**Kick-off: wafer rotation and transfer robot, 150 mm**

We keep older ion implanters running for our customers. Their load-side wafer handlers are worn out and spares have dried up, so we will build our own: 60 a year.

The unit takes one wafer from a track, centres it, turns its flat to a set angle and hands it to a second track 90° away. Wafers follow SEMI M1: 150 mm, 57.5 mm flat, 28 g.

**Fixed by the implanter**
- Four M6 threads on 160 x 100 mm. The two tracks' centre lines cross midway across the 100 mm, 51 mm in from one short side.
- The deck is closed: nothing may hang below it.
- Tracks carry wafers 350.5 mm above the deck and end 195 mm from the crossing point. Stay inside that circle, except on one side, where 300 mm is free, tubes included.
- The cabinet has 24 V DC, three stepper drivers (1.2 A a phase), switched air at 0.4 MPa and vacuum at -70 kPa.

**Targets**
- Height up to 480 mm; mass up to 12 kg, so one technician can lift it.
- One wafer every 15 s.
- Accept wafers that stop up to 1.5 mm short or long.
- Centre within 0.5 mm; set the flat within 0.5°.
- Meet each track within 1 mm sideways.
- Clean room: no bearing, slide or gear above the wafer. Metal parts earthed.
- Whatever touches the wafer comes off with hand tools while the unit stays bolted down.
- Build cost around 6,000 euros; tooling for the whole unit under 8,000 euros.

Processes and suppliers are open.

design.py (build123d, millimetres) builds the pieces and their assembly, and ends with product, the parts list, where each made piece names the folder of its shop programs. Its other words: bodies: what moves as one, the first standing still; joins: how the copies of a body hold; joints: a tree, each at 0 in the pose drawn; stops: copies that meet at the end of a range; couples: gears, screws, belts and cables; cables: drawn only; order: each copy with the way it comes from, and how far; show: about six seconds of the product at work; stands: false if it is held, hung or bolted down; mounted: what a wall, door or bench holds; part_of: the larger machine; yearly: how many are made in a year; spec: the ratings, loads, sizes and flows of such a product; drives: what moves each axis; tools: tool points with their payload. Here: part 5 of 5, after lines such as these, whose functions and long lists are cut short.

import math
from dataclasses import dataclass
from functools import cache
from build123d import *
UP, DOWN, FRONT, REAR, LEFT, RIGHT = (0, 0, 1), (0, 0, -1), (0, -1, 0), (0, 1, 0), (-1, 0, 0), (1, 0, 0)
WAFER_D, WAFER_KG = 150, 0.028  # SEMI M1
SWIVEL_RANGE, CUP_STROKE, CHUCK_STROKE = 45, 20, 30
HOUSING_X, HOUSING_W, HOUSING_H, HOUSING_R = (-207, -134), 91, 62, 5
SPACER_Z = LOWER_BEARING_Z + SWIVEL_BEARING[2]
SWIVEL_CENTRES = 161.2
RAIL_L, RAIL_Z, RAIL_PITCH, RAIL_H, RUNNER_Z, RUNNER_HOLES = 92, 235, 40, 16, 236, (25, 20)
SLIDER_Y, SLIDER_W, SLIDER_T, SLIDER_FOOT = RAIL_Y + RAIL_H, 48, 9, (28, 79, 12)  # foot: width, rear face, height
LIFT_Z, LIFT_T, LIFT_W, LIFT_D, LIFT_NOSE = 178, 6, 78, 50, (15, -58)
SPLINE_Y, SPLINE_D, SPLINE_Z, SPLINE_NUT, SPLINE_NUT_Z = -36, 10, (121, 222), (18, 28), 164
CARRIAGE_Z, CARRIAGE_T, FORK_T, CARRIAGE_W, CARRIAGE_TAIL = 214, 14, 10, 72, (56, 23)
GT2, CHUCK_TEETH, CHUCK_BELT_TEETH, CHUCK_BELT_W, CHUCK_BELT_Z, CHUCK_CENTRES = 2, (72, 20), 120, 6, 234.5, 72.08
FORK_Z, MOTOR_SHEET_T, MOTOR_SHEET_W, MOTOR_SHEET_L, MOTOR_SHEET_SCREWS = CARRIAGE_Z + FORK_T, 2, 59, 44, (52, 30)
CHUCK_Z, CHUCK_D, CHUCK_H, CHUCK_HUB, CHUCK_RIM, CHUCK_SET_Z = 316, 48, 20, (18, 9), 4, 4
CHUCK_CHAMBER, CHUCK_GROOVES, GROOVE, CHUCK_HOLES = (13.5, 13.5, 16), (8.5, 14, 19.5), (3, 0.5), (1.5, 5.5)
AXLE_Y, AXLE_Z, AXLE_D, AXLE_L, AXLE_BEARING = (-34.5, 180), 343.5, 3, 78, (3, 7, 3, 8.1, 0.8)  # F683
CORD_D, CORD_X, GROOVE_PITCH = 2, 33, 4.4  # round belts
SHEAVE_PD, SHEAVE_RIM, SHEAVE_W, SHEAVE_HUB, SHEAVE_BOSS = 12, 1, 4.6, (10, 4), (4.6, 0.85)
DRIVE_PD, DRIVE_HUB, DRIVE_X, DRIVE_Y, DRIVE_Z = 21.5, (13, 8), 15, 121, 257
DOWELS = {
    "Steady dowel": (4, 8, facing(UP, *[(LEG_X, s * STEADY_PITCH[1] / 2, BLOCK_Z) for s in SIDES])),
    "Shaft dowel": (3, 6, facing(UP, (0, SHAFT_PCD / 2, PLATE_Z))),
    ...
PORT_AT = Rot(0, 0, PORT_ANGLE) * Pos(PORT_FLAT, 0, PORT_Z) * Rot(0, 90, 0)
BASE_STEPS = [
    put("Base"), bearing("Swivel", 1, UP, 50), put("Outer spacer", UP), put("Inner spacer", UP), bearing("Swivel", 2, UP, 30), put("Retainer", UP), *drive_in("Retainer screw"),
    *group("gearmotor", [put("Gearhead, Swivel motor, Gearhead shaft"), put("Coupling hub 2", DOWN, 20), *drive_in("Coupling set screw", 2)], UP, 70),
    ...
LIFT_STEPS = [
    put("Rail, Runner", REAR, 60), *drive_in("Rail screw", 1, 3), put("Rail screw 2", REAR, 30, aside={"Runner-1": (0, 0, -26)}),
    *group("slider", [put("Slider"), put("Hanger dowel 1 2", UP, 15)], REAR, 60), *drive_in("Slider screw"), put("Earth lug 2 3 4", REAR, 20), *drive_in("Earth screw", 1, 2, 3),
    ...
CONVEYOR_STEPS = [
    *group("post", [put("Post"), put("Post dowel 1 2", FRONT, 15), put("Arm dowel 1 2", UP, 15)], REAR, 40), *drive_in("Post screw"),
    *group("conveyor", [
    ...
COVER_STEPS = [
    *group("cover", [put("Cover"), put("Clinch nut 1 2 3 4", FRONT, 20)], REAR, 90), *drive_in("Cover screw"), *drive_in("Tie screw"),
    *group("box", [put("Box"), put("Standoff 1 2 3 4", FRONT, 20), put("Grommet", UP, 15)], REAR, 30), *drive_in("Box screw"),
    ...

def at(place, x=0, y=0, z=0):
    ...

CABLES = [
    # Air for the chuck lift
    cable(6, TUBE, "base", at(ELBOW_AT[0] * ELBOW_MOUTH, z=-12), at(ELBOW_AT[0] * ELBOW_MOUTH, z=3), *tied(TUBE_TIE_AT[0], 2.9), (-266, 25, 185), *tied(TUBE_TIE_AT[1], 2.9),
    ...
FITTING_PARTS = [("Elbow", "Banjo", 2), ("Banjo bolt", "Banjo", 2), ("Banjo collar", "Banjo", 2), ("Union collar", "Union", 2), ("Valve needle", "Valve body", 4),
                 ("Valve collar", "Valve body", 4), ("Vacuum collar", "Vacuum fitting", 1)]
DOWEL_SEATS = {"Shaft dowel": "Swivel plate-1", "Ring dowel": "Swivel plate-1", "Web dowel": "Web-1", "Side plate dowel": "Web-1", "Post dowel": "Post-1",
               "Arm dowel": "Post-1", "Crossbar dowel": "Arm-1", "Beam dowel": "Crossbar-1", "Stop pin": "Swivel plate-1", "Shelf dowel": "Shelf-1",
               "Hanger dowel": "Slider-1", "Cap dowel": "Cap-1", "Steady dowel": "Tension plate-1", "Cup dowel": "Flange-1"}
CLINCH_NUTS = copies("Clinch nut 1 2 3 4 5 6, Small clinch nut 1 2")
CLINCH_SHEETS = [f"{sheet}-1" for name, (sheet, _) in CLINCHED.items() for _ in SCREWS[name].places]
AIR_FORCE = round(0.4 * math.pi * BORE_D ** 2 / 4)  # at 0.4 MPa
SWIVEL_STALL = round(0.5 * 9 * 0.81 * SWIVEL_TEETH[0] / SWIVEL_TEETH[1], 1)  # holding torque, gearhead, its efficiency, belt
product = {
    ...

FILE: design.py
    "joins": [
        ["Lead bush-1", "Head-1", "press"], ["Lead bush-2", "Head-2", "press"],
        ["Bush-1", "Bush socket-1", "press"], ["Pinion pin-1", "Swivel pinion-1", "press"], *[[f"Pinion bearing inner ring-{n}", "Pinion pin-1", "press"] for n in (1, 2)],
        ["Receiver-1", "Optic sleeve-1", "press"], ["Emitter-1", "Optic sleeve-2", "press"],
        ["Gland seal-1", "Gland-1", "press"],  # its rubber case is drawn at the size of the bore
        # Pins are m6 in H7, a drive fit with retaining compound
        *[[f"{name}-{n}", seat, "press"] for name, seat in DOWEL_SEATS.items() for n in range(1, len(DOWELS[name][2]) + 1)],
        *[[nut, sheet, "press"] for nut, sheet in zip(CLINCH_NUTS, CLINCH_SHEETS)],
        *[[f"Standoff-{n}", "Box-1", "press"] for n in range(1, 5)],
        # Push-in stems, collars and swivel bodies hold by their own claws and beads
        *[[f"{inner}-{n}", f"{outer}-{n}", "press"] for inner, outer, count in FITTING_PARTS for n in range(1, count + 1)],
        *[[f"Reed switch-{n}", f"Switch clamp-{n}", "clamp"] for n in range(1, 5)],
        ["Panel plug-1", "Fitting bracket-1", "snap"], ["Signal plug-1", "Lid-1", "snap"], ["Motor plug-1", "Lid-1", "snap"],
        ["Cheek tie-1", "Cheek-1", "tie"], ["Cheek tie-2", "Cheek-2", "tie"], ["Bar tie-1", "Top bar-1", "tie"], *[[f"Mount tie-{n}", f"Tie mount-{n}", "tie"] for n in (1, 2, 3)],
        ["Tie mount-1", "Beam-1", "glue"], ["Tie mount-2", "Beam-1", "glue"], ["Tie mount-3", "Mast-1", "glue"],
    ],
    "joints": [
        {"name": "swivel", "type": "hinge", "on": "base", "moves": "frame", "at": (0, 0, SPACER_Z), "axis": UP, "range": [-SWIVEL_RANGE, SWIVEL_RANGE]},
        {"name": "swivel motor", "type": "hinge", "on": "base", "moves": "swivel rotor", "at": (-SWIVEL_CENTRES, 0, HOUSING_H), "axis": UP},
        {"name": "cup lift", "type": "slide", "on": "frame", "moves": "cup", "at": (0, SLIDER_Y, RUNNER_Z), "axis": UP, "range": [0, CUP_STROKE]},
        {"name": "chuck lift", "type": "slide", "on": "cup", "moves": "carriage", "at": (0, SPLINE_Y, LIFT_Z), "axis": UP, "range": [0, CHUCK_STROKE]},
        {"name": "chuck", "type": "hinge", "on": "carriage", "moves": "chuck", "at": (0, 0, CARRIAGE_Z), "axis": UP},
        {"name": "chuck motor", "type": "hinge", "on": "carriage", "moves": "chuck rotor", "at": (0, -CHUCK_CENTRES, FORK_Z), "axis": UP},
        {"name": "conveyor", "type": "hinge", "on": "frame", "moves": "rear axle", "at": (0, AXLE_Y[1], AXLE_Z), "axis": RIGHT},
        {"name": "conveyor idler", "type": "hinge", "on": "frame", "moves": "front axle", "at": (0, AXLE_Y[0], AXLE_Z), "axis": RIGHT},
        {"name": "conveyor motor", "type": "hinge", "on": "frame", "moves": "conveyor rotor", "at": (DRIVE_X, DRIVE_Y, DRIVE_Z), "axis": RIGHT},
    ],
    "couples": [
        {"follows": "swivel motor", "drive": "swivel", "between": ["Swivel pinion-1", "Swivel wheel-1"], "belt": "Swivel belt-1"},
        {"follows": "chuck motor", "drive": "chuck", "between": ["Chuck pinion-1", "Chuck wheel-1"], "belt": "Chuck belt-1"},
        {"follows": "conveyor motor", "drive": "conveyor", "between": ["Drive sheave-1", "Twin sheave-1"], "belt": "Drive belt-1"},
        {"follows": "conveyor idler", "drive": "conveyor", "between": ["Sheave-1", "Sheave-2"], "belt": "Track belt-1"},
    ],
    "stops": [{"joint": f"{name.lower()} lift", "at": at, "between": [f"{name} piston-1", f"{name} cylinder-1"]}
              for name, stroke in (("Cup", CUP_STROKE), ("Chuck", CHUCK_STROKE)) for at in (0, stroke)],
    # The steppers give half their holding torque at speed. The swivel's motor stalls with 210 N in the belt, whose ten teeth in mesh bear 350 N;
    # that is 3.6 N m in the coupling and 110 N at most on each of the pinion's bearings.
    # At the conveyor's peak its round belt slips.
    "drives": [
        {"joint": "swivel", "by": ["Gearhead-1", "Gearhead shaft-1"], "rated": SWIVEL_STALL / 2, "peak": SWIVEL_STALL, "speed": 60},
        {"joint": "cup lift", "by": ["Cup cylinder-1", "Cup piston-1"], "rated": 0.7 * AIR_FORCE, "peak": AIR_FORCE, "speed": 40},
        {"joint": "chuck lift", "by": ["Chuck cylinder-1", "Chuck piston-1"], "rated": 0.7 * AIR_FORCE, "peak": AIR_FORCE, "speed": 40},
        {"joint": "chuck", "by": ["Stepper caps-1", "Stepper shaft-1"], "rated": 0.4, "peak": 0.6, "speed": 360},
        {"joint": "conveyor", "by": ["Stepper caps-2", "Stepper shaft-2"], "rated": 0.05, "peak": 0.065, "speed": 1200},
    ],
    "tools": [{"on": "Chuck-1", "at": (0, 0, CHUCK_Z + CHUCK_H), "payload_kg": WAFER_KG},
              {"on": "Arm-1", "at": (0, AXLE_Y[1], AXLE_Z + (SHEAVE_PD + CORD_D) / 2), "payload_kg": WAFER_KG}],
    "cables": CABLES,
    "order": [*BASE_STEPS, *LIFT_STEPS, *CONVEYOR_STEPS, *COVER_STEPS],
    "show": [
        {"move": {"swivel": -SWIVEL_RANGE}, "seconds": 0.8},
        {"move": {"conveyor": 1440}, "seconds": 1.2, "steady": True},
        {"move": {"cup lift": CUP_STROKE}, "seconds": 0.5},
        {"move": {"chuck lift": CHUCK_STROKE}, "seconds": 0.7},
        {"move": {"chuck": 450}, "seconds": 1.3},
        {"move": {"chuck lift": 0, "cup lift": 0}, "seconds": 0.8},
        {"move": {"swivel": SWIVEL_RANGE}, "seconds": 1.5},
        {"move": {"conveyor": 0}, "seconds": 1.2, "steady": True},
        {"move": {"swivel": 0}, "seconds": 0.8},
    ],
    "stands": False,
    "mounted": ["Base-1"],
    "part_of": "ion implanter",
    "spec": {"grams": 10000, "volts": 24,
             "flows": [{"of": "air", "bar": -0.7, "in": (CHUCK_HOLES[1], 0, CHUCK_Z + CHUCK_H - 1.5), "out": at(PORT_AT, z=8), "bore": 1.2}]},
}
